Subject: Folding spreading drone, 3,000 a year

Hello,

We supply farm-machinery dealers, who sell complete aircraft to crop contractors under their own names. Their customers want to spread fertiliser and seed on wet or steep fields where a tractor can't go. We need a folding six-rotor farm drone with a granule spreader, and expect to take 3,000 a year.

It must lift 30 kg of granules, hold 30 litres and fly for 6 minutes from take-off at full load. The pilot sets the flow from the ground, from fully shut to 1 kg/s. Two people carry it to the field edge, so it may weigh no more than 36 kg empty with its battery. It has to see obstacles ahead and behind, and hold its height over the crop.

It travels in a van with its propellers on. Folded, it must fit 2.1 m long, 0.9 m wide and 1.1 m high, and one person must fold it without tools.

It uses the packs that our dealers already charge: 14 cells, 51.8 V, 28 Ah, 8.4 kg, 175 x 110 mm and 290 mm tall. They drop in from above on to a blade connector. The enclosed drawing shows the pack's floating socket and its catch lug. Pilots change packs with the engine of the truck running, so this has to be quick.

Fertiliser dust eats metal, and the aircraft is hosed down every evening: IP65, please. The granule container and the spreader must come off by hand for cleaning. Landings are on rough ground, often full and with one side touching first.

You are plastics moulders with a light metal shop. As I understand it you have no composites shop, and final assembly is by hand with ordinary keys, so please keep within that.

Kind regards,
Product manager, field equipment

---

**What the brief fixes**

I budget 32.2 kg empty, so take-off is 62.2 kg, or 610 N. Each of six rotors then hovers at 102 N. For control in gusts I want about twice that, and size arms and roots for 218 N.

- Arm root, worst arm: (218 − 18 N pod weight) × 0.734 m = 147 N m.
- Landing on one side: 610 / 2 = 305 N on each of two legs.
- Energy: 8 kW × 0.1 h = 800 Wh, from a pack of 51.8 × 28 = 1,450 Wh.

**Where 30 litres go, and how six arms fold**

Open, the nose and tail motors are 1,780 mm apart, and 880 mm propellers make that 2.66 m. The side arms must fold for the width. With their blades turned, the nose and tail arms would fit at 1.92 m, but their motors would then stand at the very ends; I fold them too.

| Choice | Option | Result |
|---|---|---|
| Granules | Slung under the body | The body covers the filling mouth |
| | **Through the body** | Filled from above, falls straight to the disc; the body becomes two tubs joined by two beams |
| Side arms | All on one level | Folded tubes lie side by side, about 50 mm further out on each side |
| | **Rear pair 60 mm higher** | Tubes pass over each other; 750 mm wide |
| Nose and tail arms | Fold sideways | Each sticks out over 0.5 m from the centre; the limit is 0.45 m |
| | Pull off | Loose parts, and power plugs to part each time |
| | **Hang down 90°** | Lamp ends 14 mm above the floor |
| Arm tubes | Aluminium, 40 x 37 mm | 2.0 kg for six |
| | **Carbon, same size** | 1.1 kg, bought cut and drilled |

The battery stands upright in a well behind the hopper. The closest propeller tips, tail to rear side, pass 56 mm apart.

**A fold joint without play**

Each arm swings on an M8 screw in an 11 mm steel bush and lands in a half-round trough. Trough and arm root each carry half of a coarse thread, 52 mm across with 5 mm pitch. One ribbed sleeve screws over both, and its cone pulls the tube down into the trough. Three turns free it. An O-ring dragging on the tube keeps it from shaking loose.

At 147 N m the trough alone sees 147,000 / 2,590 mm³ = 57 MPa. The spigot inside the tube sees 143,000 / 3,670 = 39 MPa. The tube at its outer root rivets sees 133,000 / 1,430 = 93 MPa before the spigot takes its share.

**Rotors**

The blades are hinged 35 mm from the shaft and swing 94° each way. For transport the side-arm blades point outward, because inward they would hit the rear canopy.

| Drive | Needs | Has |
|---|---|---|
| Rotor, hover at 2,800 rpm | 3.8 N m | 4.5 N m rated |
| Rotor, peak at 4,000 rpm | 8.3 N m | 10 N m |
| Spreader disc, 1 kg/s at 650 rpm | 1 × 0.113² × 68 = 0.87 N m, plus stirrer and seal | 0.34 × 3 = 1.02 N m |
| Gate | 2 to 3 N m, estimated | 2.5 N m rated, 6 peak |

The rotor torques are estimates for the test stand.

**Metering and throwing**

Two sectors, 40 cm² together, open and shut by a 90° turn of a stainless gate. A 226 mm disc below them runs off a flat motor through a 3:1 toothed belt. A 16:1 gearbox on the same shaft turns a stirrer slowly just above the spout. The disc is flat, so granules leave level at 134 to 141 mm above the floor, under the height radar at 147.5 mm. If the disc's motor draws over 3 A, its controller closes the gate.

**Materials and processes at 3,000 a year**

| Pieces | Material | Process and what it asks |
|---|---|---|
| Tubs, arm seats, roots, sleeves, leg fittings, blades, spreader cases | PA6-GF30 | Moulded; drafted walls, ribs in place of thick sections; sleeve threads turned, tube bores drilled |
| Arm clips, spreader disc, plug holder | PA6 | Moulded |
| Terminal cover | PA6 V0 | Moulded |
| Canopies; ear covers | ASA | Moulded; die cut |
| Lamp lens | PC | Polished mould |
| Hopper; lid | HDPE; PP | Blow moulded; injection moulded |
| Beams, legs, crossbars, skids | 6061-T6 | Sawn, all but the crossbars drilled, anodised |
| Pod clamps | 6061-T6 | Sawn from a hollow extrusion, milled |
| Divider, radar brackets, controller plate | 5052-H32 | Laser cut; no tool to pay for |
| Hub plates, 18,000 a year | 5052-H32 | Stamped |
| Propeller hubs | A380 | Die cast, painted |
| Gate, disc shaft, stirrer rod | Stainless 304 | Laser cut, turned, bent |

Motors, speed controllers, radars, flight electronics, connectors, bearings and carbon tubes are bought.

**Power and leads**

Hover draws about 160 A. Two 35 mm² leads run from the battery connector through the hollow left beam to a board in the front tub. Motor leads run inside the arms and enter through grommets with one hole per wire. Power leads from the three rear arms part at plugs in the rear tub.

**Building and cleaning it**

1. Join the tubs by the beams; add hopper rests, latches, clips and the distribution board.
2. Fit the arms, each with its seat, sleeve and pod on, then the landing gear. Rivet holes drilled in one jig at both ends of each tube set the motors upright.
3. Add radars, electronics and canopies, then hopper, spreader and propellers. The battery goes in last.

For cleaning, two knurled nuts, one plug and the tape on its cable free the spreader. Two slide bolts and four plugs then free the hopper.

**Against the brief**

- 30 kg: met by calculation; 6 × 218 N is 2.1 times take-off weight, or about 1.5 times within the battery connector's 300 A. Thrust, and the fatigue, heat and creep of the moulded blade roots and arm seats, are to be tested; moist PA6-GF30 breaks near 110 MPa at 23 °C.
- 30 litres: met, about 34 L below the neck.
- 6 minutes: met by calculation, using 55% of the pack; to be flown.
- 36 kg: met on the budget of 32.2 kg; the first build is to be weighed.
- Folded size: met, about 1.85 x 0.75 x 0.98 m with propellers on.
- Folding without tools: met. Rear arms go first, and the front ones pass under them.
- Shut to 1 kg/s: to be tested, for flow, torque and spread width. At 650 rpm the drive has 0.15 N m left for stirrer and seal.
- Obstacles and height: radars face forward, backward and down; to be tested with granules flying.
- Battery: met at nominal size. Guides hold it to 0.4 mm a side, and a spring leaf catches its lug. The tolerances of pack and well still have to be set against that play.
- One-sided landing: leg tubes met at rest, with 67 MPa of the 240 at which 6061-T6 yields; moulded sockets and shock to be tested.
- IP65: missed at the battery blades and the spreader case; the rest is to be tested. Foam gaskets close the canopies and valves drain the tubs. The live blades under the pack have no seal yet; one must be added.
- Fertiliser dust: plastics, stainless and coated metals; to be tested. Bare aluminium pulleys, a blackened disc motor, the open steel and copper of the rotor motors and bronze blade bushes would all lie in the dust. So the pulleys come anodised, the disc motor with a coated case, the rotor motors with resin-coated stators, windings, magnets and flux rings, and the bushes in stainless steel with a PTFE lining. The motors are also to be tested for heat and the bushes for wear and seizing on their bolts.
- Removal by hand: met, but tape won't hold on wet HDPE day after day; the cable needs a clip.
- 3,000 a year, assembled by hand: met in part; the power plugs miss it. The carbon comes cut and drilled. Rivets, heat-set inserts and pressed bearings need more than keys, so our moulding and metal shops do that work, and each arm reaches final assembly with its seat, sleeve and pod already on. But twelve power plugs are soldered only when their leads are through the tub walls and beams. They must go on in the shops too; whether they pass the 24 mm windows in the tub walls and the ends of the beams, or the leads must part elsewhere, has to be worked out.

Weak spots, all still open:

- Full throttle can draw 480 A for a second or two through a connector rated at 300 A: missed. This needs a heat test, and the flight controller, which now reads only the voltage, must get a current sensor and hold the total to 300 A. The sensor's range, its place on the main lead or the distribution board, its wire to the controller and how fast the limit must act have to be worked out. Single rotors can still reach 218 N, but all six together then lift only (300 / 160)^⅔ = 1.5 times take-off weight; whether that is enough in gusts is to be flown.
- The spreader case is open at the gate's slot, so the motor and servo in it are both sealed to IP67. The case itself misses IP65; the slot needs a wiper, the gap round the pulley's hub a seal, and the case's joints gaskets.
- The hopper's flat shoulders keep about 0.2 kg of granules. They must slope more, unless the buyer allows it.
- The four legs each shade about 5° of the spread. Whether overlapping passes fill the gaps is to be tested.
- With only 14 mm under them, the hanging arms can touch rough ground, and nothing stops them swinging outward in the van. They need a catch, and longer legs, for which the height limit leaves 0.12 m.
- There is no stop button; the radio disarms the motors, and the battery has a switch. The buyer is to be asked whether that is enough.

The model below still lacks the current limit with its sensor, power plugs that go on before final assembly, the seals at blades and spreader case, the arm catches, the longer legs and the cable clip. I won't release the aircraft without them.

design.py (build123d, millimetres) builds the pieces and their assembly, and ends with product, the parts list, where each made piece names the folder of its shop programs. Part 1 of 4:

FILE: design.py
"""Folding 30 L farm hexacopter with granule spreader. The nose points to -y, the aircraft's left is +x."""
import math
from collections import defaultdict
from contextlib import contextmanager
from functools import cache

from build123d import *


X, Y, Z = Vector(1, 0, 0), Vector(0, 1, 0), Vector(0, 0, 1)
SIDES = (1, -1)
CUT = Mode.SUBTRACT

# Mouldings and fasteners
WALL, RIB, RIB_PITCH = 3, 1.6, (18, 23)
DRAFT, DEEP_DRAFT = 1, 0.6
M3_CLEAR, M3_LOOSE, M3_SINK, M4_CLEAR, HEAD_ROOM = 3.4, 4.2, 6.8, 4.5, 7.5
INSERT_D, SEAT_INSERT_D, INSERT_DEPTH, BOSS_D = 4, 5, 7.5, 8
CRUSH, WAVE_GAP = 0.25, 0.7  # the height of the crush ribs in a socket, and the room of a wave washer
CLAMP_SLIT, CLAMP_GRIP = 1.6, 8

# Arms: root on the tube's axis, heading, reach to the motor, fold angle, hand of the rotor (1 = anticlockwise from above)
FRONT_Z, REAR_Z, END_Z = 598, 658, 632
FRONT_ROOT, REAR_ROOT, END_ROOT = (199, -226), (206, 264), 386
FRONT_SWEEP, REAR_SWEEP = 18.5, 24
FRONT_REACH, REAR_REACH, END_REACH = 716, 734, 504
ARMS = {
    "nose": ((0, -END_ROOT, END_Z), -90, END_REACH, 90, -1),
    "front left": ((*FRONT_ROOT, FRONT_Z), -FRONT_SWEEP, FRONT_REACH, 90 + FRONT_SWEEP, 1),
    "rear left": ((*REAR_ROOT, REAR_Z), REAR_SWEEP, REAR_REACH, 90 + REAR_SWEEP, -1),
    "tail": ((0, END_ROOT, END_Z), 90, END_REACH, 90, 1),
    "rear right": ((-REAR_ROOT[0], REAR_ROOT[1], REAR_Z), 180 - REAR_SWEEP, REAR_REACH, 90 + REAR_SWEEP, -1),
    "front right": ((-FRONT_ROOT[0], FRONT_ROOT[1], FRONT_Z), 180 + FRONT_SWEEP, FRONT_REACH, 90 + FRONT_SWEEP, 1),
}
TUBE_D, TUBE_BORE, LONG_TUBE, SHORT_TUBE, TUBE_START = 40, 37, 750, 520, 20

# Fold hinge, in the arm's frame: x outward, y toward the pivot, z along it
# A side root carries 62 N m in loaded hover and 147 at peak thrust. Taken alone, the half shell sees 24 and 57 MPa, the spigot 17 and 39,
# and each ear 11 and 26 on its bush and screws; shell and pivot share the load.
PIVOT, PIVOT_GRIP, HEEL, HEEL_LEVER = (-14, 28), 55, 11, 25
PIVOT_BUSH, PIVOT_BORE, PIVOT_BOSS, STOP_T, STOP_GAP = 11, 11.1, 19.5, 4.5, 25
SEAT_HALF, SEAT_BACK, SHELL_END, SHELL_D = 24, -38, 58, 47.5
COLLAR_BACK, COLLAR_END, COLLAR_BORE, SPIGOT_FILLET, GLUE_LINE = -8, 80, 26, 1, 0.1
RIVET_D, RIVET_HOLE, RIVET_SUNK, ROOT_RIVETS = 3.2, 3.3, 0.25, (32, 50, 68)
THREAD_D, THREAD_PITCH, THREAD_FROM, THREAD_TO = 52, 5, 4, 20
THREAD_TIP, THREAD_FLANK, THREAD_PLAY, THREAD_RELIEF = 1.6, 10, 0.2, 7
SLEEVE_START, SLEEVE_END, SLEEVE_D, SLEEVE_TRAVEL = 7, 70, 58, 60
DRAG_X, DRAG_CORD, DRAG_GROOVE_W, DRAG_GROOVE_D = 66, 2, 3, 43.3  # an O-ring in the sleeve's nose drags on the tube, so that it can't shake undone
WEDGE_FROM, WEDGE_SLOPE, WEDGE_RESERVE = 46, 0.15, 4  # the cone on which the sleeve tightens, and its travel in hand
SEAT_SCREWS, SEAT_GRIP = [(-15, -17), (-32, -17), (-32, 4)], 59
PLUG_BACK, PLUG_FRONT = -95, -44
PLUG_TOP_SCREWS = [(x, z) for x in (-62, -87) for z in (-17, 17)]
PLUG_FOOT_SCREWS = [(-75, z) for z in (-19, 19)]
LEAD_WINDOW, LEAD_BUNDLE, LEAD_SEALS = 24, 11.2, [(5.1, 3, 0), (1.3, 4, 90)]

# Tubs and beams
BELLY_Z, FLANK_X, FLOOR_Z = 558, 162, 605
FRONT_RIM_Z, REAR_RIM_Z, FRONT_EAR_TOP = 645, 696, 632
BAY_FRONT, BAY_REAR = -92, 94
NOSE_TIP, NOSE_CORNER, RIM_KINK = (0, -371, 715), (116, -330, 706), -200
NOSE_FACET = ((0, -369, 703), (116, -329, 694), (0, -314, BELLY_Z))
PANEL_FACET, PANEL_FOOT = ((0, -361, 703), (116, -321.5, 694), (0, -315.5, BELLY_Z)), ((0, -334.6), (116, -297.9), 619)
CHEEK_FACET = ((0, -384, 703), (116, -343, 694), (0, -314, BELLY_Z))
REAR_CORNER, TAIL_ROOT, TAIL_CORNER, TAIL_TIP = (FLANK_X, 272), (62, 312), (57, 338), (0, 346)
BELLY_SLOPE = ((0, 186, BELLY_Z), (1, 186, BELLY_Z), (0, 282, FLOOR_Z))
BEAM_X, BEAM_Z, BEAM_W, BEAM_H, BEAM_WALL, BEAM_FLANGE, BEAM_END = 142, 587, 30, 50, 1.5, 4, 160
BEAM_TOP, BEAM_POCKET = BEAM_Z + BEAM_H / 2, BEAM_END + 2.2
BEAM_SCREWS = [(BEAM_X, 104), (BEAM_X, 146)]
GASKET_T, GASKET_GAP, GASKET_W, CANOPY_WALL, GATE_PAD_X = 4, 2.8, 4.6, 2.2, 130
DRAIN_D, FRONT_DRAIN, REAR_DRAIN = 6, (118, -215, BELLY_Z), (110, 168, BELLY_Z)
FRONT_CANOPY_SCREWS = [(72, -328, 707), (138, -234, 668), (149, -116, 650)]
REAR_CANOPY_SCREWS = [(102, 124), (176, 203), (17, 311)]
TOWER_WELL, TOWER_DROP = 13, 13
TIE_POSTS, REAR_TIE_POSTS = [(84, -246, 652), (93, -228, 652), (93, -194, 652)], [(120, 250, 638), (92, 258, 634)]
MAIN_POST = (104.2, 230.4, 628)
COVER_SCREWS, COVER_T = [(176, -171), (193, -226)], 2
WELL_HALF, WELL_BACK, LEDGE_Z, LEDGE_BACK = 90, 211, 664, 256  # battery well
CONNECTOR_Y, CONNECTOR_SCREWS = 238, [(x, y) for x in (-50, 50) for y in (226, 250)]
CONNECTOR_TOP, CONNECTOR_BODY, CONNECTOR_NOSE, BATTERY_SIZE = 737, (86, 35), (76, 25), (175, 110, 290)
BATTERY_Y, BATTERY_PLAY, BLADE_H, SOCKET_SIZE, SOCKET_FLOAT = 154, 0.4, 13, (76, 20, 16), 1  # the pack's socket floats by more than its guides' play
LEAF_Y, LEAF_T, LEAF_W, LEAF_HEAD, LEAF_SCREWS, LEAF_FOOT, LEAF_BEND, LEAF_TAB, LEAF_FLARE, LEAF_R = 155.5, 0.8, 20, 30, (660, 682), 653, 772, 18, 35, 4
LUG_W, LUG_X, LUG_FOOT, LUG_TOP = 14, 95, 744, 760
DIVIDER_SCREWS = [(x, z) for x in (-108, 108) for z in (-14, -44)]
CLIP_Y, CLIP_SCREW_Z, CLIP_SCREW_Y, CLIP_W = 116, 630, 11, 16
CLIP_WALL, CLIP_JAW_W, CLIP_WRAP, CLIP_LIP, CLIP_GIVE, CLIP_KNEE = 5.3, 20, 36, 9, 9, 11
REST_PLAN = [(157, 48), (157, 89), (90, 89), (90, 83), (125, 60), (127, 48)]
REST_TOP, REST_FLOOR, REST_PLAY, REST_SCREWS = 642, 7, 0.6, [(BEAM_X, 60), (BEAM_X, 77)]

# Electronics in the front tub
BOARD_Y, BOARD_Z, BOARD_W, BOARD_L, BOARD_T = -180, 616, 176, 120, 2
BOARD_SCREWS = [(x, y) for x in (-56, 56) for y in (-52, 52)]
SPACER_H, PLATE_W, PLATE_T, CONTROLLER_SIZE, MODULE_H = 30, 124, 2, (74, 56, 17), 12
MODULES = {"Flight controller": (0, -196), "Power module": (26, -148), "Receiver": (-26, -148)}
PLATE_Z = BOARD_Z + BOARD_T + SPACER_H
PEDESTAL_Y, PEDESTAL_Z, PEDESTAL_H, PEDESTAL_D, PEDESTAL_FEET = -309, 666, 28, 50, 12
VOLTS, HOVER_AMPS, SOCKET_ROW = 51.8, 26, 75.5
MOTOR_SOCKETS = {"nose": ("J1", (-1, -50)), "front left": ("J2", (1, -30)), "rear left": ("J3", (1, 2)), "tail": ("J4", (-1, 10)), "rear right": ("J5", (-1, 28)), "front right": ("J6", (-1, -30))}
MAIN_TERMINALS, TERMINAL_H = {"+BAT": ("J7", 50), "GND": ("J8", 28)}, 10
BARRIERS, BARRIER_X, TERMINAL_COVER_SCREWS = (17, 39, 61), (64, 102), [(55, 22), (55, 38)]
FUSE_X, FUSE_YS, FUSE_PITCH, FUSE_NOTCH = -53, (0, 38), 22.5, (-46, -28, 44)
SOCKET_Y, SOCKET_SCREW_X, SOCKET_Z, GLAND_AT = -106, 19, 550, (78, -107)

# Motor pod, in the pod's frame: origin on the tube's axis under the shaft, x outward
POD_BACK, POD_FRONT, POD_D, POD_TOP, POD_LUG = -44, 56, 45, 24, -35
POD_SCREWS = [(x, y) for x in (-22, 22) for y in (-26, 26)]
POD_CLAMP_SCREWS, POD_SCREW_Z, POD_LUG_HALF = (-22, 4, 30), -29, 10
POD_BORE, POD_SLIT, POD_BEVEL, NOTCH_X = 40.1, 3, 11, 23
POD_RIVET_BACK = 44  # from the tube's end to its rivet holes; the front arms use the pod's outer pair
POD_RIVETS = [TUBE_START + LONG_TUBE - POD_RIVET_BACK - reach for reach in (REAR_REACH, FRONT_REACH)]
POD_GROOVES, POD_GROOVE_W, POD_GROOVE_Y = (-18, 22), 2, 21.5
LEAD_X, LEAD_HOLE, LENS_SCREW_Y, LAMP_X, LAMP_D = 36, 24, 5.2, 61, 34
ESC_BACK, ESC_FRONT, ESC_W, ESC_TOP = -85, 52, 60, 52
BELL_D, BELL_FOOT, BELL_TOP, STATOR_D, STATOR_H, STATOR_Z, MOTOR_SHAFT = 104, 59, 92, 96, 20, 62, 12
SLOTS, POLES, MOTOR_BEARINGS = 36, 42, (55, 77)
HUB_T, CAP_T, WASHER_T, ROOT_T, ROOT_D, BLADE_PIN, HINGE_R = 12, 3, 1, 6, 38, 8, 35
# A blade pulls 1.4 kN in hover and 2.9 at 4,000 rpm: 17 and 35 MPa on its bush, 29 and 60 at the edge of its eye
BLADE_SHOULDER, BLADE_THREAD, BLADE_BUSH, BLADE_EYE, BLADE_SWING = 16, 8, 14, 13.95, 94
HUB_SCREWS = [(x, y) for x in (-11, 11) for y in (-11, 11)]
BLADE_Z = BELL_TOP + HUB_T + WASHER_T + ROOT_T / 2
CAP_Z = BLADE_Z + ROOT_T / 2 + WASHER_T + WAVE_GAP
NUT_POCKET = CAP_Z + CAP_T - BLADE_SHOULDER - BELL_TOP
# Blade of the 34.7 x 14 inch propeller, which lifts 10.4 kg at 2,800 rpm (3.8 N m) and 22 kg at 4,000 (8.3 N m).
# Each row: distance from its hinge, chord, thickness, pitch angle, sweep of the mid chord
BLADE_ROWS = [(5, 35, 5.7, 0, 0), (22, 38, 5.6, 2, 0), (42, 42, 4.8, 12, -1), (75, 57, 4.4, 20.5, -3), (120, 70, 4.4, 18.5, -6), (185, 58, 4.2, 14, -4),
              (265, 45, 3.8, 11, -2), (345, 33, 3.2, 9, -1), (388, 23, 2.4, 8, -2), (405, 9, 1.6, 8, -6)]

# Landing gear
LEG_D, LEG_WALL, LEG_Y, LEG_SPLAY, FITTING_D, FITTING_BORE = 24, 1.5, 133, 14.5, 30, 24.1
SKID_Z, SKID_LENGTH, FOAM_D, FOAM_LENGTH, CROSSBAR_Z = 24, 736, 48, 214, 196
SOCKET_FLANGE, SOCKET_DEPTH, LEG_START, SOCKET_CLAMPS, SOCKET_PIN = 4, 62, 10, (36, 54), 22
SOCKET_SCREWS = [(x, y) for x in (-8, 8) for y in (-21, 21)]
TEE_RUN, TEE_BRANCH, TEE_STOP, TEE_CLAMP, TEE_BOSS, CLAMP_EAR = 44, 46, 18, 40, 17, 19
LEG_SPAN = (BELLY_Z - SKID_Z) / math.cos(math.radians(LEG_SPLAY))
LEG_LENGTH = LEG_SPAN - LEG_START - TEE_STOP
SKID_X, CROSSBAR_X = (BEAM_X + (BELLY_Z - z) * math.tan(math.radians(LEG_SPLAY)) for z in (SKID_Z, CROSSBAR_Z))
CROSSBAR_LENGTH = 2 * (CROSSBAR_X - TEE_STOP)

# Radars, in the bracket's frame: origin on the crossbar's axis, y up, z outward
RADAR_X, RADAR_UP, SADDLE_H, SADDLE_X, SADDLE_SCREW, BRACKET_T = 147, 22, 16, 24, 17, 2
RADAR_SCREWS = [(x, y) for x in (-26, 26) for y in (30, 48)]
RADAR_CORNERS = [(x, RADAR_UP + y) for x in (-32, 32) for y in (-33, 33)]
SPLITTER_D, SPLITTER_L, SPLITTER_DOWN = 12, 40, 287
SHELF_DROP, SHELF_REACH, SHELF_SCREWS = 25.5, -44, [(x, z) for x in (-38, 38) for z in (-20, -36)]

# Hopper
HOPPER_WALL, HOPPER_EDGE, HOPPER_HOLLOW, HOPPER_TOP, HOPPER_BACK = 3, 9, 4, 973, 89
SHOULDER, BROW, HIP = (186, -130, 880), (0, -163, 882), (200, -86, 724)
NECK_Y, NECK_W, NECK_L, NECK_R, NECK_Z, RIM_STEP, RIM_Z, RIM_TOP, RIM_SLOPE = -21, 288, 202, 32, 925, 3, 962, 968, 25
COLUMN = [(78, -86), (118, -60), (118, 60), (78, 86)]
SPOUT_R, SPOUT_Z, SPOUT_FLARE, FUNNEL_Z = 62, 238, 3, 256
RECESS_Y, CONTROL_Z, HOLDER_Z, CONTROL_SCREW_X, HEAD_PLUG_Y, HEAD_PLUG_Z = -69, 435, 503, 33, -80, 385
RIVET_NUT_D, RIVET_NUT_HEAD, RIVET_NUT_L = 5, 0.8, 13
MOUNT_Y = RECESS_Y - RIVET_NUT_HEAD
GROOVE_X, GROOVE_H = 106, 18  # two slide bolts on the beams lock it in
LATCH_PLAY, LATCH_REACH, LATCH_W, LATCH_H, LATCH_HUB, LATCH_SCREW_X, LATCH_TRAVEL = 0.5, 32, 22, 11, 5.3, 8, 10
LEAD_XS, PLUG_Y, PLUG_D, PLUG_L, PLUG_GRIP = (-18, -6, 6, 18), -83, 9, 40, 0.5
LID_WALL, LID_FOOT, LID_TOP, LID_PLAY, SEAL_T, CATCH, CATCH_XS = 2, 956, 977, 1, 3, 2.3, (-62, 62)
TETHER_D, TETHER_Y, TETHER_Z, TETHER_OUT = 3, (-71, 29), 944, 9

# Spreader
DISC_D, DISC_Z, DISC_FACE, DISC_T, VANE_TOP, DISC_TOP, DISC_PIN_Z = 226, 117, 134, 2.5, 141, 159, 122
BASE_D, BASE_Z, DECK_Z, HOUSING_R, HOUSING_TOP, HOOD_TOP, HOOD_BACK, HEAD_WALL = 244, 165, 185, 106, 200, 229, 60, 2.5
OUTLET_IN, OUTLET_OUT, OUTLET_ANGLE, GATE_TRAVEL = 24, 58, 87, 90
GATE_T, GATE_TEETH, PINION_TEETH, MODULE = 2, 64, 17, 2
SERVO_Y, SERVO_Z, SERVO_H = MODULE * (GATE_TEETH + PINION_TEETH) / 2, 203, 26
SERVO_SCREWS = [(x, y) for x in (-14.5, 34.5) for y in (-5, 5)]  # the standard servo's four holes, 49 x 10
DRIVE_X, DRIVE_D, DRIVE_H, DRIVE_SHAFT, DRIVE_SCREWS = 107.2, 68, 40, 6, [polar(20, 120 * k) for k in range(3)]
PULLEY_D, MOTOR_PULLEY_D, PULLEY_HUB, PULLEY_SET_Z, BELT_Z, BELT_W, BELT_T = 39.3, 12.6, 20, 164, 170, 9, 1.3  # 3GT, 42 and 14 teeth, on a 300 mm belt
TOWER_D, TOWER_TOP, SHAFT_D, SHAFT_TOP, SHAFT_BEARINGS, DOG_Z = 22, 216, 8, 227, (182, 206), 222
STIRRER_D, STIRRER_FOOT, STIRRER_TOP, STIRRER_SET_Z, STIRRER_RATIO, AGITATOR_Z = 34, 197, 256, 201, 16, 263
BEARING_GRIP, SHAFT_PLAY, SEAL_D, AGITATOR_D, AGITATOR_ARM, SET_SEAT = 0.008, 0.04, 10, 5, 48, 1
BAND_SCREW, BAND_LUG, BEARING_SEAT, BELT_TAKE_UP, GATE_STOP = 76, 5, 15.95, 1.5, 14.6
HORN_Z, HORN_HOLES = 4, [polar(7, 90 * k) for k in range(4)]
HEAD_SCREWS = [(-71, -71), (-71, 71), (62, -79), (150, 0), (81, 58)]
HEAD_GLAND = (114, HOOD_BACK + 3, 210)


# ---------------------------------------------------------------- shared features

def tan(degrees):
    return math.tan(math.radians(degrees))


def polar(r, degrees):
    return r * math.cos(math.radians(degrees)), r * math.sin(math.radians(degrees))


def pin(at, way, d, length, draft=0):
    """A round boss or hole that narrows along way by its draft."""
    plane = Plane(Vector(at), z_dir=way)
    return Solid.make_cone(d / 2, d / 2 - length * tan(draft), length, plane) if draft else Solid.make_cylinder(d / 2, length, plane)


def rect(x0, x1, y0, y1):
    return [(x0, y0), (x1, y0), (x1, y1), (x0, y1)]


def both_sides(half):
    """An outline from its half on the +x side."""
    return [*half, *((-x, y) for x, y in reversed(half) if x)]


def inset(outline, by):
    """The outline moved inward, with sharp corners."""
    points = [Vector(*p) for p in outline]
    edges = [(b - a).normalized() for a, b in zip(points, points[1:] + points[:1])]
    turn = math.copysign(1, sum(a.cross(b).Z for a, b in zip(points, points[1:] + points[:1])))
    inward = [Z.cross(e) * turn for e in edges]
    moved = [p + (m + n) * (by / (1 + m.dot(n))) for p, m, n in zip(points, inward[-1:] + inward, inward)]
    return [(p.X, p.Y) for p in moved]


def slab(outline, z0, z1, draft=0, by=0, plane=Plane.XY):
    """The outline, inset by `by`, extruded from z0 to z1 and narrowing by its draft."""
    near, far = ([plane.from_local_coords((x, y, z)) for x, y in inset(outline, by + abs(z - z0) * tan(draft))] for z in (z0, z1))
    walls = [(near[k - 1], near[k], far[k], far[k - 1]) for k in range(len(near))]
    return Solid(Shell([Face(Wire.make_polygon(corners)) for corners in (near, far, *walls)])).fix()


def twin(outline, half, draft=DRAFT, plane=Plane.XY):
    """A slab drafted both ways from the parting plane."""
    return slab(outline, 0, half, draft, plane=plane).fuse(slab(outline, 0, -half, draft, plane=plane))


def turned(profile, axis=Axis.Z, angle=360):
    """A solid of revolution from (radius, place along the axis)."""
    corners = [(r, 0, h) if axis == Axis.Z else (h, r, 0) for r, h in profile]
    return Solid.revolve(Face(Wire.make_polygon(corners)), angle, axis)


def rounded(width, length, radius, z0, z1, at=(0, 0), draft=0):
    """A block with round upright corners, narrowing from z0 to z1."""
    with BuildSketch(Plane((*at, z0), x_dir=X, z_dir=Z * (z1 - z0)), mode=Mode.PRIVATE) as plan:
        RectangleRounded(width, length, radius)
    face = plan.sketch.face()
    return Solid.extrude_taper(face, Z * (z1 - z0), draft) if draft else Solid.extrude(face, Z * (z1 - z0))


def facet(corners, inside):
    a, b, c = map(Vector, corners)
    normal = (b - a).cross(c - a).normalized()
    return Plane(a, z_dir=normal if normal.dot(a - Vector(inside)) > 0 else -normal)


def level(z):
    return (0, 0, z), (1, 0, z), (0, 1, z)


def upright(a, b, z, lean):
    """A wall through a and b (anticlockwise round the body) at height z, leaning outward as it rises."""
    out = (Vector(*b[:2]) - Vector(*a[:2])).normalized().cross(Z)
    return (*a[:2], z), (*b[:2], z), Vector(*a[:2], z) + (Z + out * tan(lean)) * 100


def faceted(facets, inside, by=0):
    """A symmetric body cut by flat facets, each given by three corners on the +x side, and moved inward by `by`."""
    body = Solid.make_box(900, 900, 900, Plane(Vector(inside) - Vector(450, 450, 450)))
    for corners in facets:
        plane = facet(corners, inside).offset(-by)
        body = body.split(plane, Keep.BOTTOM)
        if abs(plane.z_dir.X) > 1e-6:
            body = body.split(facet([(-x, y, z) for x, y, z in corners], inside).offset(-by), Keep.BOTTOM)
    return body


def pair(*solids):
    return [s for solid in solids for s in (solid, solid.mirror(Plane.YZ))]


def grid(xs, ys, tip, root, plane=Plane.XY, reach=450):
    """Crossed ribs, RIB thick at their tip and thicker toward the root."""
    bars = [rect(x - RIB / 2, x + RIB / 2, -reach, reach) for x in xs] + [rect(-reach, reach, y - RIB / 2, y + RIB / 2) for y in ys]
    return [slab(bar, tip, root, -DEEP_DRAFT, plane=plane) for bar in bars]


def less(body, *tools):
    return Compound(body.cut(*tools).solids())


def common(a, b):
    return Compound((a & b).solids())


def cells(pocket, ribs, least=25):
    """The cored cells that ribs leave of a pocket; those too small for a core stay solid."""
    return [cell for cell in less(pocket, *ribs).solids() if cell.volume > least and cell.volume / cell.area > 0.5]


def insert_hole(at, way, d=INSERT_D):
    return pin(at, way, d, INSERT_DEPTH)


def boss_core(at, way, room):
    """Carries an insert's hole on down a tall boss, to the wall that it stands on."""
    return common(pin(at, way, INSERT_D - 0.1, 39, 0.52), room)


def drilled(floor, way, d, depth):
    """A drilled hole from its floor outward, with the drill's point."""
    return Plane(Vector(floor), z_dir=way) * turned([(0, -d / 2 * tan(31)), (d / 2, 0), (d / 2, depth), (0, depth)])


def gear_outline(teeth, first, count, backlash=0.25):
    """Edges of count involute teeth (20 degrees), the first centred on the angle first."""
    pitch = MODULE * teeth / 2
    base, root, tip = pitch * math.cos(math.radians(20)), pitch - 1.25 * MODULE, pitch + MODULE
    involute = lambda r: math.tan(math.acos(base / r)) - math.acos(base / r)
    half = lambda r: math.degrees((math.pi * MODULE / 2 - backlash / 2) / (2 * pitch) + involute(pitch) - involute(max(r, base)))
    radii = [max(root, base) + (tip - max(root, base)) * k / 4 for k in range(5)]
    edges = []
    for middle in (first + 360 * k / teeth for k in range(count)):
        up, down = ([Vector(*polar(r, middle + s * half(r))) for r in radii] for s in (-1, 1))
        feet = [Vector(*polar(root, middle + a)) for a in (-180 / teeth, -half(root), half(root), 180 / teeth)]
        lines = [(feet[0], feet[1]), (feet[1], up[0]), (up[-1], down[-1]), (down[0], feet[2]), (feet[2], feet[3])]
        edges += [Edge.make_spline(up), Edge.make_spline(down), *(Edge.make_line(a, b) for a, b in lines if (a - b).length > 0.01)]
    return Wire.combine(edges)[0]


def arm_plane(arm):
    root, heading = ARMS[arm][:2]
    out = Vector(*polar(1, heading))
    fold = -Z if root[0] == 0 else Z.cross(out) * math.copysign(1, -root[0] * root[1])
    return Plane(root, x_dir=out, z_dir=out.cross(fold))


def pod_plane(arm):
    hinge = arm_plane(arm)
    return Plane(hinge.origin + hinge.x_dir * ARMS[arm][2], x_dir=hinge.x_dir, z_dir=Z)


def on(plane, x=0, y=0, z=0):
    return plane.from_local_coords((x, y, z))


def clip_plane(side, end):
    """On a tub's flank: x outward, y up."""
    rim = FRONT_RIM_Z if end < 0 else REAR_RIM_Z
    return Plane((side * (FLANK_X - (rim - CLIP_SCREW_Z) * tan(DEEP_DRAFT)), end * CLIP_Y, CLIP_SCREW_Z), x_dir=(side, 0, -tan(DEEP_DRAFT)), z_dir=-Y * side)


DIVIDER_PLANE = Plane((0, BAY_REAR, REAR_RIM_Z), x_dir=X, z_dir=(0, -1, -tan(DEEP_DRAFT)))


# ---------------------------------------------------------------- body

def seat_wedge(x0, x1, y0, y1, plane=Plane.XY, play=0):
    """The room between two hinge ears, which narrows inward by the slide's draft."""
    high = [SEAT_HALF + play + x * tan(DEEP_DRAFT) for x in (x0, x1)]
    return slab([(x0, -high[0]), (x1, -high[1]), (x1, high[1]), (x0, high[0])], -y0, -y1, plane=Plane(plane.origin, x_dir=plane.x_dir, z_dir=-plane.y_dir))


def seat_plug(x0, x1, plane=Plane.XY, outline=None):
    """The square taper by which a nose or tail seat plugs into its tub."""
    outline = outline or rect(-SEAT_HALF, SEAT_HALF, -SEAT_HALF, SEAT_HALF)
    return slab(outline, x1, x0, DEEP_DRAFT, -x1 * tan(DEEP_DRAFT), Plane(plane.origin, x_dir=plane.y_dir, z_dir=plane.x_dir))


def end_socket(arm):
    """The screws draw the plug up to the socket's roof; floor and sides stand clear of it but for crush ribs."""
    plane, wide = arm_plane(arm), SEAT_HALF + CRUSH
    strips = [rect(y - 0.8, y + 0.8, -30, 30) for y in (-14, 14)] + [rect(18, 30, s * 21, s * 22.5) for s in SIDES]
    ribs = [slab(strip, PLUG_BACK - 1, 1, plane=Plane(plane.origin, x_dir=plane.y_dir, z_dir=plane.x_dir)) for strip in strips]
    room = less(seat_plug(PLUG_BACK, 0, plane, rect(-SEAT_HALF, wide, -wide, wide)), *ribs)
    return seat_plug(PLUG_BACK, 0, plane).fuse(*room.solids(), pin(on(plane, PLUG_BACK + 1, -4), -plane.x_dir, LEAD_WINDOW, 6, DRAFT))


def end_socket_housing(end, by):
    return slab(rect(-SEAT_HALF, SEAT_HALF, end * (END_ROOT + PLUG_BACK), end * 400), END_Z + SEAT_HALF + by - 0.5, 540, -DEEP_DRAFT, 0.6 - by)


def beam_socket(end):
    """The drafted pocket for a beam's end: a flared mouth, two lands under the beam, two crush ribs over it, and a window for the leads."""
    plane = Plane((BEAM_X, end * BEAM_POCKET, BEAM_Z), x_dir=X, z_dir=-Y * end)
    w, h = BEAM_W / 2, BEAM_H / 2
    section = rect(-w, w, -h, h)
    lands = [rect(x - 3, x + 3, -end * h, -end * (h + 3)) for x in (-8, 8)] + [rect(-5, 5, end * (h + CRUSH), end * (h + 3))]
    lands += [rect(x - 0.6, x + 0.6, end * h, end * (h + 2)) for x in (-3.3, 3.3)]
    pocket = less(slab(section, 0, 75, -0.5, -0.35, plane), *(slab(land, -1, 76, plane=plane) for land in lands))
    return pocket.fuse(slab(section, 1, -5, 3, 2, plane), slab(section, 59, 71, -4.5, 0.1, plane))


def beam_housing(end, by):
    return slab(rect(BEAM_X - BEAM_W / 2, 190, end * BEAM_POCKET, 0), BEAM_TOP + by + 0.4, 540, -DEEP_DRAFT, -by - 0.3)


def ear_outline(arm):
    plane, end = arm_plane(arm), math.copysign(1, ARMS[arm][0][1])
    corners = [on(plane, *p) for p in ((-62, -28), (-4, -28), (0, -24), (0, 33), (-4, 39), (-11, 43))]
    return [*((p.X, p.Y) for p in corners), (FLANK_X + 7, corners[-1].Y - end * 35), (FLANK_X - 8, corners[-1].Y - end * 37), (130, corners[-1].Y)]


def ear_pocket(arm):
    return seat_wedge(-80, 120, -SEAT_HALF - 0.2, 130, arm_plane(arm))


def ear_window(arm):
    at = on(arm_plane(arm), SEAT_BACK - 6, 0)
    return pin((FLANK_X + 4, at.Y, at.Z), -X, LEAD_WINDOW, 17, DRAFT)


def hinge_ears(arm, tub, top, bottom, bosses=()):
    """Two ribbed ears on a tub's flank, with the pivot bore and the seat's screw holes."""
    plane, outline = arm_plane(arm), ear_outline(arm)
    z, holes = plane.origin.Z, [(on(plane, *PIVOT), PIVOT_BORE, 20, PIVOT_GRIP), *((on(plane, *p), M4_CLEAR - 0.2, 8.6, SEAT_GRIP) for p in SEAT_SCREWS)]
    cuts = [pin(p - Z * 60, Z, d, 120) for p, d, _, _ in holes]
    flat = Plane((plane.origin.X, plane.origin.Y, 0), x_dir=plane.x_dir, z_dir=Z)
    xs, ys = [PIVOT[0] - RIB_PITCH[0] * k for k in range(2)], [(PIVOT[1] + RIB_PITCH[1] * k) * plane.z_dir.Z for k in range(-2, 2)]
    for s, face in ((1, top), (-1, bottom)):
        floor = z + s * PIVOT_GRIP / 2
        rings = [pin((p.X, p.Y, floor - s), Z * s, room + 4.2, 30, DRAFT) for p, _, room, _ in holes]
        rings += [pin((*p, floor - 1), Z, BOSS_D + 0.5, 30, DRAFT) for p in bosses if s > 0]
        ribs = grid(xs, ys, face + 2 * s, floor - s, flat)
        cuts += cells(slab(outline, face + s, floor, DRAFT, 2.2 + 0.7 * (s < 0)), [tub_guard(arm, floor, s), *ribs, *rings])
        cuts += [pin(p + Z * s * grip / 2, Z * s, room, 30, -DRAFT) for p, _, room, grip in holes]
    return less(slab(outline, top, bottom, DEEP_DRAFT), ear_pocket(arm), tub, *cuts)


def tub_guard(arm, floor, way):
    """Keeps the ears' cells off the tub's wall."""
    back = REAR_CORNER[1] - (REAR_RIM_Z - floor) * tan(5)
    corners = [(100, -370), NOSE_CORNER[:2], (FLANK_X, RIM_KINK)] if "front" in arm else [(100, back + 26), (FLANK_X, back + 1.2)]
    return slab([*corners, (FLANK_X, 0), (100, 0)], floor - way, floor + way * 40, DRAFT, 0.9 * (way < 0) - 0.5)


def frame_fixings(end):
    """Bosses and holes for the screws of beam and leg socket on one side of a tub, and the flutes in its flank."""
    bosses = [pin((x, end * y, BEAM_TOP + 2), Z, 10, 6, DRAFT) for x, y in BEAM_SCREWS]
    holes = [pin((x, end * y, BEAM_TOP - 1), Z, M4_CLEAR, 10) for x, y in BEAM_SCREWS]
    holes += [pin((BEAM_X + x, end * LEG_Y + y, BELLY_Z - 1), Z, M4_CLEAR, 6) for x, y in SOCKET_SCREWS]
    flutes = [slab(rect(FLANK_X - 2.3, FLANK_X + 1, end * y - 1.5, end * y + 1.5), BELLY_Z - 1, 601, DEEP_DRAFT) for y in range(103, 140, 9)]
    return bosses, holes + flutes


def clip_holes(end):
    plane = clip_plane(1, end)
    return [pin(on(plane, 1, 0, s * CLIP_SCREW_Y), -X, M3_CLEAR, WALL + 1.2) for s in SIDES]


FRONT_INSIDE, REAR_INSIDE = (0, -200, 660), (0, 280, 660)
CHEEK_OUT = (Vector(FLANK_X, RIM_KINK) - Vector(*NOSE_CORNER[:2])).cross(Z)
TUNNEL = both_sides([(56, -380), (56, -264), (94, -250), (98, -168), (123, -156), (123, -60)])


def above_front_rim(lift=0):
    line = [(-420, NOSE_TIP[2] + 10.8), NOSE_CORNER[1:], (RIM_KINK, FRONT_RIM_Z), (0, FRONT_RIM_Z)]
    return slab([*((y, z + lift) for y, z in line), (0, 900), (-420, 900)], -300, 300, plane=Plane.YZ)


@cache
def front_hull(by):
    kink, back = (FLANK_X, RIM_KINK), (FLANK_X, BAY_FRONT)
    cheeks = [(690, 0.52)] if by else [(FRONT_RIM_Z, DRAFT), (FRONT_RIM_Z, -DEEP_DRAFT)]
    return faceted([NOSE_FACET, upright(NOSE_TIP, NOSE_CORNER, NOSE_TIP[2], 6), *(upright(NOSE_CORNER, kink, *cheek) for cheek in cheeks),
                    upright(kink, back, FRONT_RIM_Z, DEEP_DRAFT), upright(back, (0, BAY_FRONT), FRONT_RIM_Z, DEEP_DRAFT), level(BELLY_Z), level(730 + 2 * by)], FRONT_INSIDE, by)


@cache
def front_form(by):
    """The front tub as a solid, or the room `by` inside its skin: sunk nose panel, raised floor, sockets."""
    outline = [(119, 580), (103, 687), (0, 694)] if by else [(55, 596), (54, 622), (112, 628), (103, 687), (0, 694)]
    panel = less(slab(both_sides(outline), 280, 400, -3, 2 - by, Plane.XZ), faceted([PANEL_FACET], FRONT_INSIDE, by))
    cuts = [slab(TUNNEL, 550, FLOOR_Z + by, DRAFT, -by)]
    cuts += [less(panel, faceted([upright(*PANEL_FOOT, DRAFT)], FRONT_INSIDE, by)), end_socket_housing(-1, by), *pair(beam_housing(-1, by))] if by else [panel]
    return less(front_hull(by), *cuts)


def boss_tower(top, toward):
    """A hollow pier against a wall, on which a canopy's screw boss stands, and what cores it from below and above."""
    plane, half = Plane((*top[:2], 0), x_dir=toward, z_dir=Z), TOWER_WELL / 2
    cores = [slab(rect(-half, half, -half, half), top[2] - TOWER_DROP - 2.5, 550, -0.55, plane=plane), pin(top, -Z, M3_CLEAR, TOWER_DROP, DRAFT)]
    return slab(rect(-half, 12, -half, half), top[2] - TOWER_DROP, 550, -0.55, -2.2, plane), cores


def make_front_tub():
    skin, core = front_form(0), front_form(WALL / 2)
    bosses, holes = frame_fixings(-1)
    board_posts = [(x, BOARD_Y + y, BOARD_Z) for x, y in BOARD_SCREWS]
    pedestal_posts = [(0, PEDESTAL_Y + s * PEDESTAL_FEET, PEDESTAL_Z) for s in SIDES]
    tower, tower_cores = boss_tower(FRONT_CANOPY_SCREWS[1], CHEEK_OUT)
    with BuildPart() as room:
        add(front_form(WALL))
        # Ribs in the nose and on the beam sockets, and bosses for canopy, board and pedestal
        nose_ribs = [slab(rect(x - RIB / 2, x + RIB / 2, -380, -276), 664, 550, -0.5) for x in (44, 92)]
        wall_ribs = [slab(rect(x, 170, y - RIB / 2, y + RIB / 2), top, 550, -0.5) for x, y, top in ((112, -288, 676), (124, -262, 664), (154, -184, 640))]
        socket_ribs = [slab(rect(126, 170, y - RIB / 2, y + RIB / 2), 622, 610, -DRAFT) for y in (-135, -116)]
        socket_ribs += [slab([(126, 610), (126, 617), (170, 640), (170, 610)], y - 1.3, y + 1.3, plane=Plane.XZ) for y in (155, 163.5)]  # gussets behind the upper ear
        posts = [pin(p, -Z, BOSS_D, 130, -0.5) for p in FRONT_CANOPY_SCREWS]
        tie_posts = [pin(p, -Z, 5, 46, -0.55) for p in TIE_POSTS]
        add(pair(*nose_ribs, *wall_ribs, *socket_ribs, *posts, *tie_posts, tower, *bosses), mode=CUT)
        add([pin(p, -Z, BOSS_D, 10, -DRAFT) for p in board_posts + pedestal_posts], mode=CUT)
        add(pin((*GLAND_AT, FLOOR_Z), Z, 19, 8, DRAFT), mode=CUT)
    with BuildPart() as tub:
        add(less(skin, above_front_rim()))
        add(pair(*(pin(p, -Z, BOSS_D, 14, -0.5) for p in FRONT_CANOPY_SCREWS)))
        add(room.part, mode=CUT)
        # Rib grid under the floor
        under = common(slab(TUNNEL, 589, FLOOR_Z + 1, by=-1), front_hull(9))
        add([common(rib, under) for rib in grid((-96, -62, -32, 32, 62, 96), (-302, -282, -262, -228, -194, -160, -126), 590, FLOOR_Z + 1)])
        # Gills under a hood on each cheek
        gills = [[(x + 1, 572), (x + 3, 572), (x + 1, 617 + x / 10), (x - 1, 617 + x / 10)] for x in range(59, 112, 13)] + [[(57, 621.5), (113, 627.1), (113, 629.1), (57, 623.5)]]
        cheek = less(faceted([CHEEK_FACET], FRONT_INSIDE), faceted([PANEL_FACET], FRONT_INSIDE, 1))
        add(pair(*(common(slab(gill, 335, 270, -DEEP_DRAFT, plane=Plane.XZ), cheek) for gill in gills)))
        add(pair(hinge_ears("front left", core, FRONT_EAR_TOP, BELLY_Z + 2, COVER_SCREWS)))
        add([end_socket("nose"), *pair(beam_socket(-1), ear_window("front left"), *clip_holes(-1))], mode=CUT)
        add(pair(*holes, *(insert_hole(p, -Z) for p in FRONT_CANOPY_SCREWS + [(*p, FRONT_EAR_TOP) for p in COVER_SCREWS])), mode=CUT)
        add([*(insert_hole(p, -Z) for p in board_posts + pedestal_posts), *plug_screw_holes("nose")], mode=CUT)
        add(pair(*tower_cores, *(boss_core(p, -Z, front_form(WALL)) for p in FRONT_CANOPY_SCREWS[::2])), mode=CUT)
        # Openings in the floor for the payload socket, the radar gland and the drains
        add([pin((*GLAND_AT, FLOOR_Z - 1), Z, 12, 10), pin((0, SOCKET_Y, FLOOR_Z - 1), Z, 18, 5)], mode=CUT)
        add(pair(pin((SOCKET_SCREW_X, SOCKET_Y, FLOOR_Z - 1), Z, M3_CLEAR, 5), pin(FRONT_DRAIN, Z, DRAIN_D, WALL)), mode=CUT)
    return tub.part


def plug_screw_holes(arm):
    plane = arm_plane(arm)
    return [pin(on(plane, x, -22, z), Z, M3_CLEAR, 6) for x, z in PLUG_TOP_SCREWS] + [pin(on(plane, x, 22, z), -Z, M3_CLEAR, 6) for x, z in PLUG_FOOT_SCREWS]


def battery_well(by=0):
    return slab(rect(-WELL_HALF, WELL_HALF, 0, WELL_BACK), 550, 760, 0.52 * (2 * by / WALL - 1), -by * 1.6)


@cache
def rear_form(by):
    """The rear tub as a solid, or the room `by` inside its skin: a U round the battery well, with a ledge for the connector."""
    front, top = (FLANK_X, BAY_REAR), level(REAR_RIM_Z + 4 + 2 * by)
    main = faceted([upright((0, BAY_REAR), front, REAR_RIM_Z, DEEP_DRAFT), upright(front, REAR_CORNER, REAR_RIM_Z, DEEP_DRAFT), upright(REAR_CORNER, TAIL_ROOT, REAR_RIM_Z, 5),
                    level(BELLY_Z), BELLY_SLOPE, top], REAR_INSIDE, by)
    tail = faceted([upright(TAIL_ROOT, TAIL_CORNER, REAR_RIM_Z, 10), upright(TAIL_CORNER, TAIL_TIP, REAR_RIM_Z, 6), upright((0, 270), (1, 270), 0, 0), level(FLOOR_Z), top], REAR_INSIDE, by)
    cuts = [battery_well(by), slab(rect(-58, 58, WELL_BACK + 5 - by, LEDGE_BACK), LEDGE_Z - WALL + by, 550, -0.5, -by)]
    if by:
        cuts += [end_socket_housing(1, by), *pair(beam_housing(1, by))]
    return less(main.fuse(tail), *cuts)


def divider_holes():
    return [pin(on(DIVIDER_PLANE, x, z, 1), Y, M3_CLEAR, WALL + 1.2) for x, z in DIVIDER_SCREWS]


def battery_guides():
    """Parallel lands with a lead-in, which hold the pack on all four sides long before the blades meet."""
    side, fore, aft = BATTERY_SIZE[0] / 2 + BATTERY_PLAY, *(BATTERY_Y + s * (BATTERY_SIZE[1] / 2 + BATTERY_PLAY) for s in (-1, 1))
    foot, top, wall = BELLY_Z + 3.5, REAR_RIM_Z - 2, WELL_HALF + 2.5
    land = lambda face, back, plane: slab([(face, foot), (face, top - 12), (back, top), (back, foot)], -300, 300, plane=plane)
    blade = lambda *bounds: slab(rect(*bounds), foot, top, 0.52)
    guides = [common(land(side, wall, Plane.XZ), blade(80, 99, y - 1.7, y + 1.7)) for y in (143, 168)]
    guides += [common(land(aft, aft + 4, Plane.YZ), blade(68.3, 71.7, 200, 220)).split(facet(BELLY_SLOPE, REAR_INSIDE).offset(-0.2), Keep.BOTTOM)]
    return [*guides, common(blade(74, wall, BAY_REAR + 0.3, BAY_REAR + 4.3), battery_well()), common(land(fore, BAY_REAR + 1.5, Plane.YZ), blade(75, 79, 90, 110))]


LEAF_PLANE = Plane((WELL_HALF - 550 * tan(0.52), LEAF_Y, 0), x_dir=Y, z_dir=(1, 0, -tan(0.52))).offset(-LEAF_T)  # on the well's left wall: y up, z outward


def leaf_holes():
    return [pin(on(LEAF_PLANE, 0, z), X, M3_CLEAR, 6) for z in LEAF_SCREWS]


def rear_tub_blank():
    bosses, holes = frame_fixings(1)
    on_tower, on_ear, on_tail = ((*p, REAR_RIM_Z) for p in REAR_CANOPY_SCREWS)
    tower, tower_cores = boss_tower(on_tower, -X)
    with BuildPart() as room:
        add(rear_form(WALL))
        wall_ribs = [slab(rect(x, x + 20, y - RIB / 2, y + RIB / 2), top, 550, -0.5) for x, y, top in ((150, 150, 690), (152, 196, 690), (152, 222, 690), (81, 156, 630), (81, 180, 630))]
        back_ribs = [slab(rect(x - RIB / 2, x + RIB / 2, y, 360), 690, 550, -0.5) for x, y in ((78, 292), (104, 282), (130, 272))]
        # A bulkhead ties the tail's walls together, and two keels tie its socket to the ledge
        back_ribs += [slab(rect(-1, 90, on_tail[1] - 1, on_tail[1] + 1), 692, 550, -0.5), slab(rect(24.5, 26.5, LEDGE_BACK, 292), 626, 550, -0.5)]
        floor_ribs = [slab(rect(50, 170, y - RIB / 2, y + RIB / 2), top, 550, -DRAFT) for y, top in ((236, 592), (258, 606))]
        posts = [pin(Vector(p) + Z * 2, -Z, BOSS_D, 50, -0.5) for p in (on_tower, on_tail)] + [pin(p, -Z, 5, 48, -0.55) for p in REAR_TIE_POSTS]
        add(pair(*wall_ribs, *back_ribs, *floor_ribs, *posts, tower, *bosses), mode=CUT)
        add([pin(MAIN_POST, -Z, 4.8, 62, -0.52), *(pin((*p, LEDGE_Z + 6), -Z, BOSS_D, 8, -DRAFT) for p in CONNECTOR_SCREWS)], mode=CUT)
    with BuildPart() as tub:
        add(rear_form(0))
        add(room.part, mode=CUT)
        split(bisect_by=Plane.XY.offset(REAR_RIM_Z), keep=Keep.BOTTOM)
        # Lips on which the battery stands and ribs that guide it
        add(pair(slab(rect(WELL_HALF - 10, WELL_HALF + 2, BAY_REAR + 6, 184), BELLY_Z + 4, BELLY_Z, DRAFT)))
        add(pair(*battery_guides()))
        add(pair(hinge_ears("rear left", rear_form(WALL / 2), REAR_RIM_Z, REAR_Z - 37, [on_ear[:2]])))
        add(pair(*tower_cores, boss_core(on_tail, -Z, rear_form(WALL)), pin(on_ear, -Z, M3_CLEAR, 11, DRAFT)), mode=CUT)
        add([end_socket("tail"), *divider_holes(), *pair(beam_socket(1), ear_window("rear left"), *clip_holes(1), pin(REAR_DRAIN, Z, DRAIN_D, WALL))], mode=CUT)
        add(pair(*holes, *(insert_hole((*p, REAR_RIM_Z), -Z) for p in REAR_CANOPY_SCREWS)), mode=CUT)
        add([*(insert_hole((*p, LEDGE_Z + 6), -Z) for p in CONNECTOR_SCREWS), *plug_screw_holes("tail")], mode=CUT)
    return tub.part


def make_rear_tub():
    with BuildPart() as tub:
        add(rear_tub_blank())
        add(leaf_holes(), mode=CUT)
    return tub.part


def leaf_plan(top):
    neck, window = LUG_FOOT - 14, LUG_W / 2 + 1.5
    with BuildSketch(mode=Mode.PRIVATE) as plan:
        Polygon(*both_sides([(LEAF_W / 2, LEAF_FOOT), (LEAF_W / 2, neck), (LEAF_HEAD / 2, neck + 8), (LEAF_HEAD / 2, top)]), align=None)
        Polygon(*rect(-window, window, LUG_FOOT - 2, LUG_TOP + 0.1), align=None, mode=CUT)
        fillet(plan.vertices().filter_by(lambda v: v.Y < LEAF_BEND - 1), 1)
        with Locations(*((0, z) for z in LEAF_SCREWS)):
            Circle(M3_CLEAR / 2, mode=CUT)
    return plan.sketch

def make_battery_latch():
    """The pack's lug pushes the flared tab aside and snaps into the window; 13 N of a thumb frees it."""
    with BuildPart() as leaf:
        extrude(leaf_plan(LEAF_BEND), LEAF_T, Z)
        with BuildLine(Plane.YZ) as path:
            bend = JernArc((LEAF_BEND, LEAF_T / 2), (1, 0), LEAF_R + LEAF_T / 2, LEAF_FLARE)
            PolarLine(bend @ 1, LEAF_TAB, LEAF_FLARE)
        sweep(leaf.faces().sort_by(Axis.Y)[-1], path.line)
    return leaf.part


def make_drain_valve():  # its slit is drawn shut
    r = DRAIN_D / 2
    with BuildPart() as valve:
        add(turned([(0, -1.5), (r + 1, -1.5), (r + 2, 0), (r, 0), (r, WALL), (r + 1, WALL), (r, WALL + 0.8), (0, WALL + 0.8)]))
        add(slab([(-2.5, -1), (-0.5, -6), (0.5, -6), (2.5, -1)], -2.8, 2.8, plane=Plane.XZ))
        add(pin((0, 0, -1), Z, 3.4, 6), mode=CUT)
    return valve.part


@cache
def front_canopy_form(by):
    tip, corner, kink, back = (0, NOSE_TIP[1] - 1, 721), (NOSE_CORNER[0] + 0.3, NOSE_CORNER[1], 712), (FLANK_X, RIM_KINK, 651), (FLANK_X, BAY_FRONT, 651)
    crown, shoulder = (0, -174, 777), (92, -166, 763)
    skirt = [upright(a, b, 650, -DRAFT) for a, b in ((tip, corner), (corner, kink), (kink, back), (back, (0, BAY_FRONT)))]
    return faceted([(tip, corner, crown), (corner, shoulder, kink), (shoulder, kink, back), (crown, back, (0, *back[1:])), *skirt, level(630 - 2 * by)], (0, -200, 700), by)


def screw_wells(points, form):
    """Sunk seats for a canopy's screws: their bosses under the skin, and the wells."""
    bosses = [common(pin(p, Z, HEAD_ROOM + 3.5, 60, -DRAFT), form) for p in points]
    wells = [pin(Vector(p) + Z * COVER_T, Z, HEAD_ROOM - 0.5, 60, -DRAFT) for p in points] + [pin(Vector(p) - Z, Z, M3_LOOSE, 4) for p in points]
    return pair(*bosses), pair(*wells)


def make_front_canopy():
    bosses, wells = screw_wells(FRONT_CANOPY_SCREWS, front_canopy_form(1))
    with BuildPart() as canopy:
        add(front_canopy_form(0))
        add(front_canopy_form(CANOPY_WALL), mode=CUT)
        add(above_front_rim(GASKET_GAP), mode=Mode.INTERSECT)
        add(bosses)
        add(wells, mode=CUT)
    return canopy.part


@cache
def rear_canopy_form(by):
    ear, foot = ear_outline("rear left"), REAR_RIM_Z + GASKET_GAP
    outline = both_sides([(FLANK_X, BAY_REAR), (FLANK_X, ear[6][1] - 6), ear[5], ear[3], ear[1], (FLANK_X - 5, REAR_CORNER[1] + 2), TAIL_ROOT, TAIL_CORNER, TAIL_TIP])
    hump = faceted([upright((156, 100), (156, 266), 705, -66), upright((156, 266), (0, 334), 705, -52), upright((0, 170), (1, 170), 705, -66), level(735), level(706 - 2 * by)], (0, 280, 715), by)
    w, l = (size / 2 + 1 for size in CONNECTOR_NOSE)
    openings = [rect(-WELL_HALF - 1, WELL_HALF + 1, 0, WELL_BACK + 1), rect(-w, w, CONNECTOR_Y - l, CONNECTOR_Y + l)]
    return less(slab(outline, foot - 2 * by, 712 - by, 12, by * 0.6).fuse(hump), *(slab(opening, 690, 760, -2, -by) for opening in openings))


def make_rear_canopy():
    bosses, wells = screw_wells([(*p, REAR_RIM_Z) for p in REAR_CANOPY_SCREWS], rear_canopy_form(1.5))
    with BuildPart() as canopy:
        add(rear_canopy_form(0))
        add(slab(rect(GATE_PAD_X - 7, GATE_PAD_X + 7, BAY_REAR - 0.6, BAY_REAR + 1), REAR_RIM_Z + GASKET_GAP, REAR_RIM_Z + GASKET_GAP + 2.2, DRAFT))  # pad for the mould's gate
        add(rear_canopy_form(CANOPY_WALL), mode=CUT)
        add(pair(common(slab(rect(FLANK_X - 2.3, FLANK_X - 0.7, 170, REAR_CORNER[1] + 1.5), REAR_RIM_Z + GASKET_GAP, 710.5, -DEEP_DRAFT), rear_canopy_form(1.5))))  # presses the gasket beside the ears
        add(bosses)
        add(wells, mode=CUT)
    return canopy.part


def make_front_gasket():
    with BuildPart() as gasket:
        add(less(front_hull(0), front_hull(GASKET_W)))
        add(above_front_rim(), mode=Mode.INTERSECT)
        add(above_front_rim(GASKET_T), mode=CUT)
    return gasket.part


def make_rear_gasket():
    with BuildPart() as gasket:
        rim = less(rear_form(0), rear_form(GASKET_W)).split(Plane.XY.offset(REAR_RIM_Z), Keep.BOTTOM)
        extrude(rim.faces().sort_by(Axis.Z)[-1], GASKET_T, Z)
        # A ring on two straps lies on the battery connector's shoulder
        top = REAR_RIM_Z + GASKET_T
        add([rounded(*CONNECTOR_BODY, 3, REAR_RIM_Z, top, (0, CONNECTOR_Y)), *pair(slab(rect(27, 33, WELL_BACK + 3, CONNECTOR_Y), REAR_RIM_Z, top))])
        add(rounded(*(size + 2 for size in CONNECTOR_NOSE), 1, REAR_RIM_Z, top, (0, CONNECTOR_Y)), mode=CUT)
    return gasket.part


def make_ear_cover():
    ear = ear_outline("front left")
    with BuildPart() as cover:
        with BuildSketch():
            Polygon((149, -239), *ear[1:7], (FLANK_X + 1, ear[6][1] + 0.8), (FLANK_X + 1, RIM_KINK), align=None)
            with Locations(*COVER_SCREWS):
                Circle(M3_CLEAR / 2, mode=CUT)
        extrude(amount=COVER_T)
    return cover.part


BEAM_TAPS = [((x - BEAM_X, end * y, BEAM_H / 2), -Z) for end in SIDES for x, y in BEAM_SCREWS + REST_SCREWS] + [((s * LATCH_SCREW_X, 0, BEAM_H / 2), -Z) for s in SIDES]
BEAM_TAPS += [((x, end * LEG_Y + y, -BEAM_H / 2), Z) for end in SIDES for x, y in SOCKET_SCREWS]


def make_beam():
    with BuildPart() as beam:
        with BuildSketch(Plane.XZ):
            Rectangle(BEAM_W, BEAM_H)
            Rectangle(BEAM_W - 2 * BEAM_WALL, BEAM_H - 2 * BEAM_FLANGE, mode=CUT)
        extrude(amount=BEAM_END, both=True)
        add([pin(at, way, 4, BEAM_FLANGE + 1) for at, way in BEAM_TAPS], mode=CUT)
    return beam.part


def make_beam_seal():
    with BuildPart() as seal:
        with BuildSketch():
            Rectangle(BEAM_W, BEAM_H)
            Rectangle(BEAM_W - 5, BEAM_H - 2 * BEAM_FLANGE, mode=CUT)
        extrude(amount=SEAL_T)
    return seal.part


def grommet_plane(arm):
    """In the middle of the tub's wall, where an arm's leads pass it; z points out."""
    hinge = arm_plane(arm)
    if " " not in arm:
        return Plane(on(hinge, PLUG_BACK - 1.3, -4), z_dir=hinge.x_dir)
    at, side = on(hinge, SEAT_BACK - 6, 0), math.copysign(1, hinge.origin.X)
    corners = upright(NOSE_CORNER, (FLANK_X, RIM_KINK), FRONT_RIM_Z, DRAFT) if "front" in arm else upright((FLANK_X, BAY_REAR), REAR_CORNER, REAR_RIM_Z, DEEP_DRAFT)
    wall = facet([(side * x, y, z) for x, y, z in corners], (0, 0, END_Z)).offset(-WALL / 2)
    return Plane(wall.intersect(Axis(at, X)), z_dir=wall.z_dir)


def make_lead_grommet():  # split to go over the leads
    """It seals each of the four wires in a hole of its own; their braid stops on either side of it."""
    half = [(0, 2), (LEAD_BUNDLE / 2 + 1, 2), (9, 3.5), (14, 3.5), (15, WALL / 2), (LEAD_WINDOW / 2 + 0.8, WALL / 2)]
    with BuildPart() as grommet:
        add(turned([*half, *((r, -z) for r, z in reversed(half))]))
        for d, r, turn in LEAD_SEALS:
            with PolarLocations(r, 2, turn):
                Hole(d / 2)
    return grommet.part


def divider_blank():
    with BuildPart() as divider:
        with BuildSketch():
            with Locations((0, -39)):
                RectangleRounded(232, 66, 4)
                with GridLocations(60, 17, 3, 3):
                    SlotOverall(40, 7, mode=CUT)
        extrude(amount=BRACKET_T)
    return divider.part


def make_divider():
    with BuildPart() as divider:
        add(divider_blank())
        with Locations(*((*p, BRACKET_T) for p in DIVIDER_SCREWS)):
            CounterSinkHole(M3_CLEAR / 2, M3_SINK / 2, counter_sink_angle=90)
    return divider.part


def clip_centre(end):
    """Where the folded tube of the arm from the other end passes this clip."""
    pivot = on(arm_plane("front left" if end > 0 else "rear left"), *PIVOT)
    at = clip_plane(1, end).to_local_coords(Vector(pivot.X + PIVOT[1], end * CLIP_Y, pivot.Z))
    return at.X, at.Y


def arm_clip(end, web):
    """The jaw that stands free of the web reaches 3.8 mm over the tube and springs aside for it."""
    cx, cy = clip_centre(end)
    r, outside = TUBE_D / 2, TUBE_D + 2 * CLIP_WALL
    place = lambda points: [(cx + x, cy - end * y) for x, y in points]
    (x, y), (dx, dy) = polar(r, 90 - CLIP_WRAP), polar(CLIP_LIP, 30)
    with BuildPart() as clip:
        add([pin((cx, cy, 0), Z * s, outside, CLIP_JAW_W / 2, DRAFT) for s in SIDES])
        add(twin(web, CLIP_W / 2))
        add(twin(place([(0, 0), (x, y), (x + 4 * dx, y + 4 * dy), (45, -30), (5, -30), (5, -10)]), CLIP_JAW_W / 2 + 1, -DRAFT), mode=CUT)
        # Flared lips lead the tube in
        lips = [(x, y), (x + dx, y + dy), (x + dx - 2, y + dy + 3.5), (x - 2, y + 4)], [(0, -r - 0.1), (17, -r - 1.2), (16, -r - 5), (0, -r - CLIP_WALL + 0.3)]
        add([twin(place(lip), CLIP_JAW_W / 2) for lip in lips])
        add([pin((cx, cy, 0), Z * s, TUBE_D + 0.1, CLIP_JAW_W / 2 + 1, -DRAFT) for s in SIDES], mode=CUT)
        add(twin(place([(1, -r - 0.1), (18, -r - 1.4), (18, 0), (1, 0)]), CLIP_JAW_W / 2 + 1, -DRAFT), mode=CUT)
        for s in SIDES:
            ring = pin((cx, cy, 0), Z * s, outside - 1.5, 12, DRAFT)
            add(cells(slab(web, s * 11, s * 1.1, DRAFT, 2.2), [ring, *grid((16, 30), (), s * 12, 0)], 40), mode=CUT)
        add(twin(rect(-1, 3.65, -26, 12), CLIP_SCREW_Y + 5).split(Plane.YZ, Keep.TOP))
        add([pin((0, 0, s * CLIP_SCREW_Y), X, M3_CLEAR, 5) for s in SIDES], mode=CUT)
    return clip.part


def make_front_clip():
    return arm_clip(-1, [(1, -24), (26, -8), (62, 7), (52, 30), (30, 12), (1, 10)])


def make_rear_clip():
    return arm_clip(1, [(1, -24), (24, -28), (43, -42), (54, -12), (28, 8), (1, 10)])


def make_hopper_rest_a():
    with BuildPart() as rest:
        add(slab(REST_PLAN, BEAM_TOP, REST_TOP, DRAFT))
        add(slab(REST_PLAN, BEAM_TOP, REST_TOP - WALL, DRAFT, 2.5), mode=CUT)
        add([pin((*p, BEAM_TOP), Z, 12.5, 28, -DRAFT) for p in REST_SCREWS])
        add([pin((*p, BEAM_TOP + REST_FLOOR), Z, 8.5, 30, -DRAFT) for p in REST_SCREWS], mode=CUT)
        add([pin((*p, BEAM_TOP + REST_FLOOR), -Z, M4_CLEAR, 8, -DRAFT) for p in REST_SCREWS], mode=CUT)
        # Three ribs with a lead-in guide the column's corner
        a, b = (Vector(*p) for p in COLUMN[2:])
        rib = [(REST_PLAY, BEAM_TOP), (REST_PLAY + 0.2, REST_TOP - 12), (4.6, REST_TOP - 2), (5.4, REST_TOP - 2), (5.4, BEAM_TOP)]
        for along in (19, 25, 31):
            plane = Plane(a + (b - a).normalized() * along, x_dir=(b - a).cross(Z), z_dir=Z)
            add(plane * common(slab(rib, -2, 2, plane=Plane.XZ), slab(rect(-5, 10, -1.2, 1.2), BEAM_TOP, REST_TOP, DEEP_DRAFT)))
    return rest.part


def mirrored(part, plane):
    with BuildPart() as other_hand:
        mirror(part, about=plane)
    return other_hand.part


def make_hopper_rest_b():
    return mirrored(make_hopper_rest_a(), Plane.XZ)


# ---------------------------------------------------------------- folding arms

@cache
def thread_turn(root_r, play=0):
    """One turn of the coarse, right-handed lock thread, standing on a core of radius root_r."""
    crest, start, tip = THREAD_D / 2 + play, THREAD_FROM - THREAD_PITCH, THREAD_TIP / 2 + play
    flank = (crest - root_r) * tan(THREAD_FLANK)
    section = Face(Wire.make_polygon([(start - tip - flank, 0, root_r), (start - tip, 0, crest), (start + tip, 0, crest), (start + tip + flank, 0, root_r)]))
    path = Edge.make_helix(THREAD_PITCH, THREAD_PITCH, crest).moved(Plane((start, 0, 0), x_dir=Z, z_dir=X).location)
    return Solid.sweep(section, Wire([path]), is_frenet=True)


def thread_ridge(root_r, side):
    """The half of the lock thread that a seat or a root collar carries."""
    turn = thread_turn(root_r)
    ridge = common(turn, slab(rect(-20, 20, side * 0.3, side * 30), -30, 30))
    return [ridge.moved(Pos((k + (side < 0)) * THREAD_PITCH, 0, 0)) for k in (1, 2, 3)]


def wedge_r(x):
    return SHELL_D / 2 - (x - WEDGE_FROM) * WEDGE_SLOPE
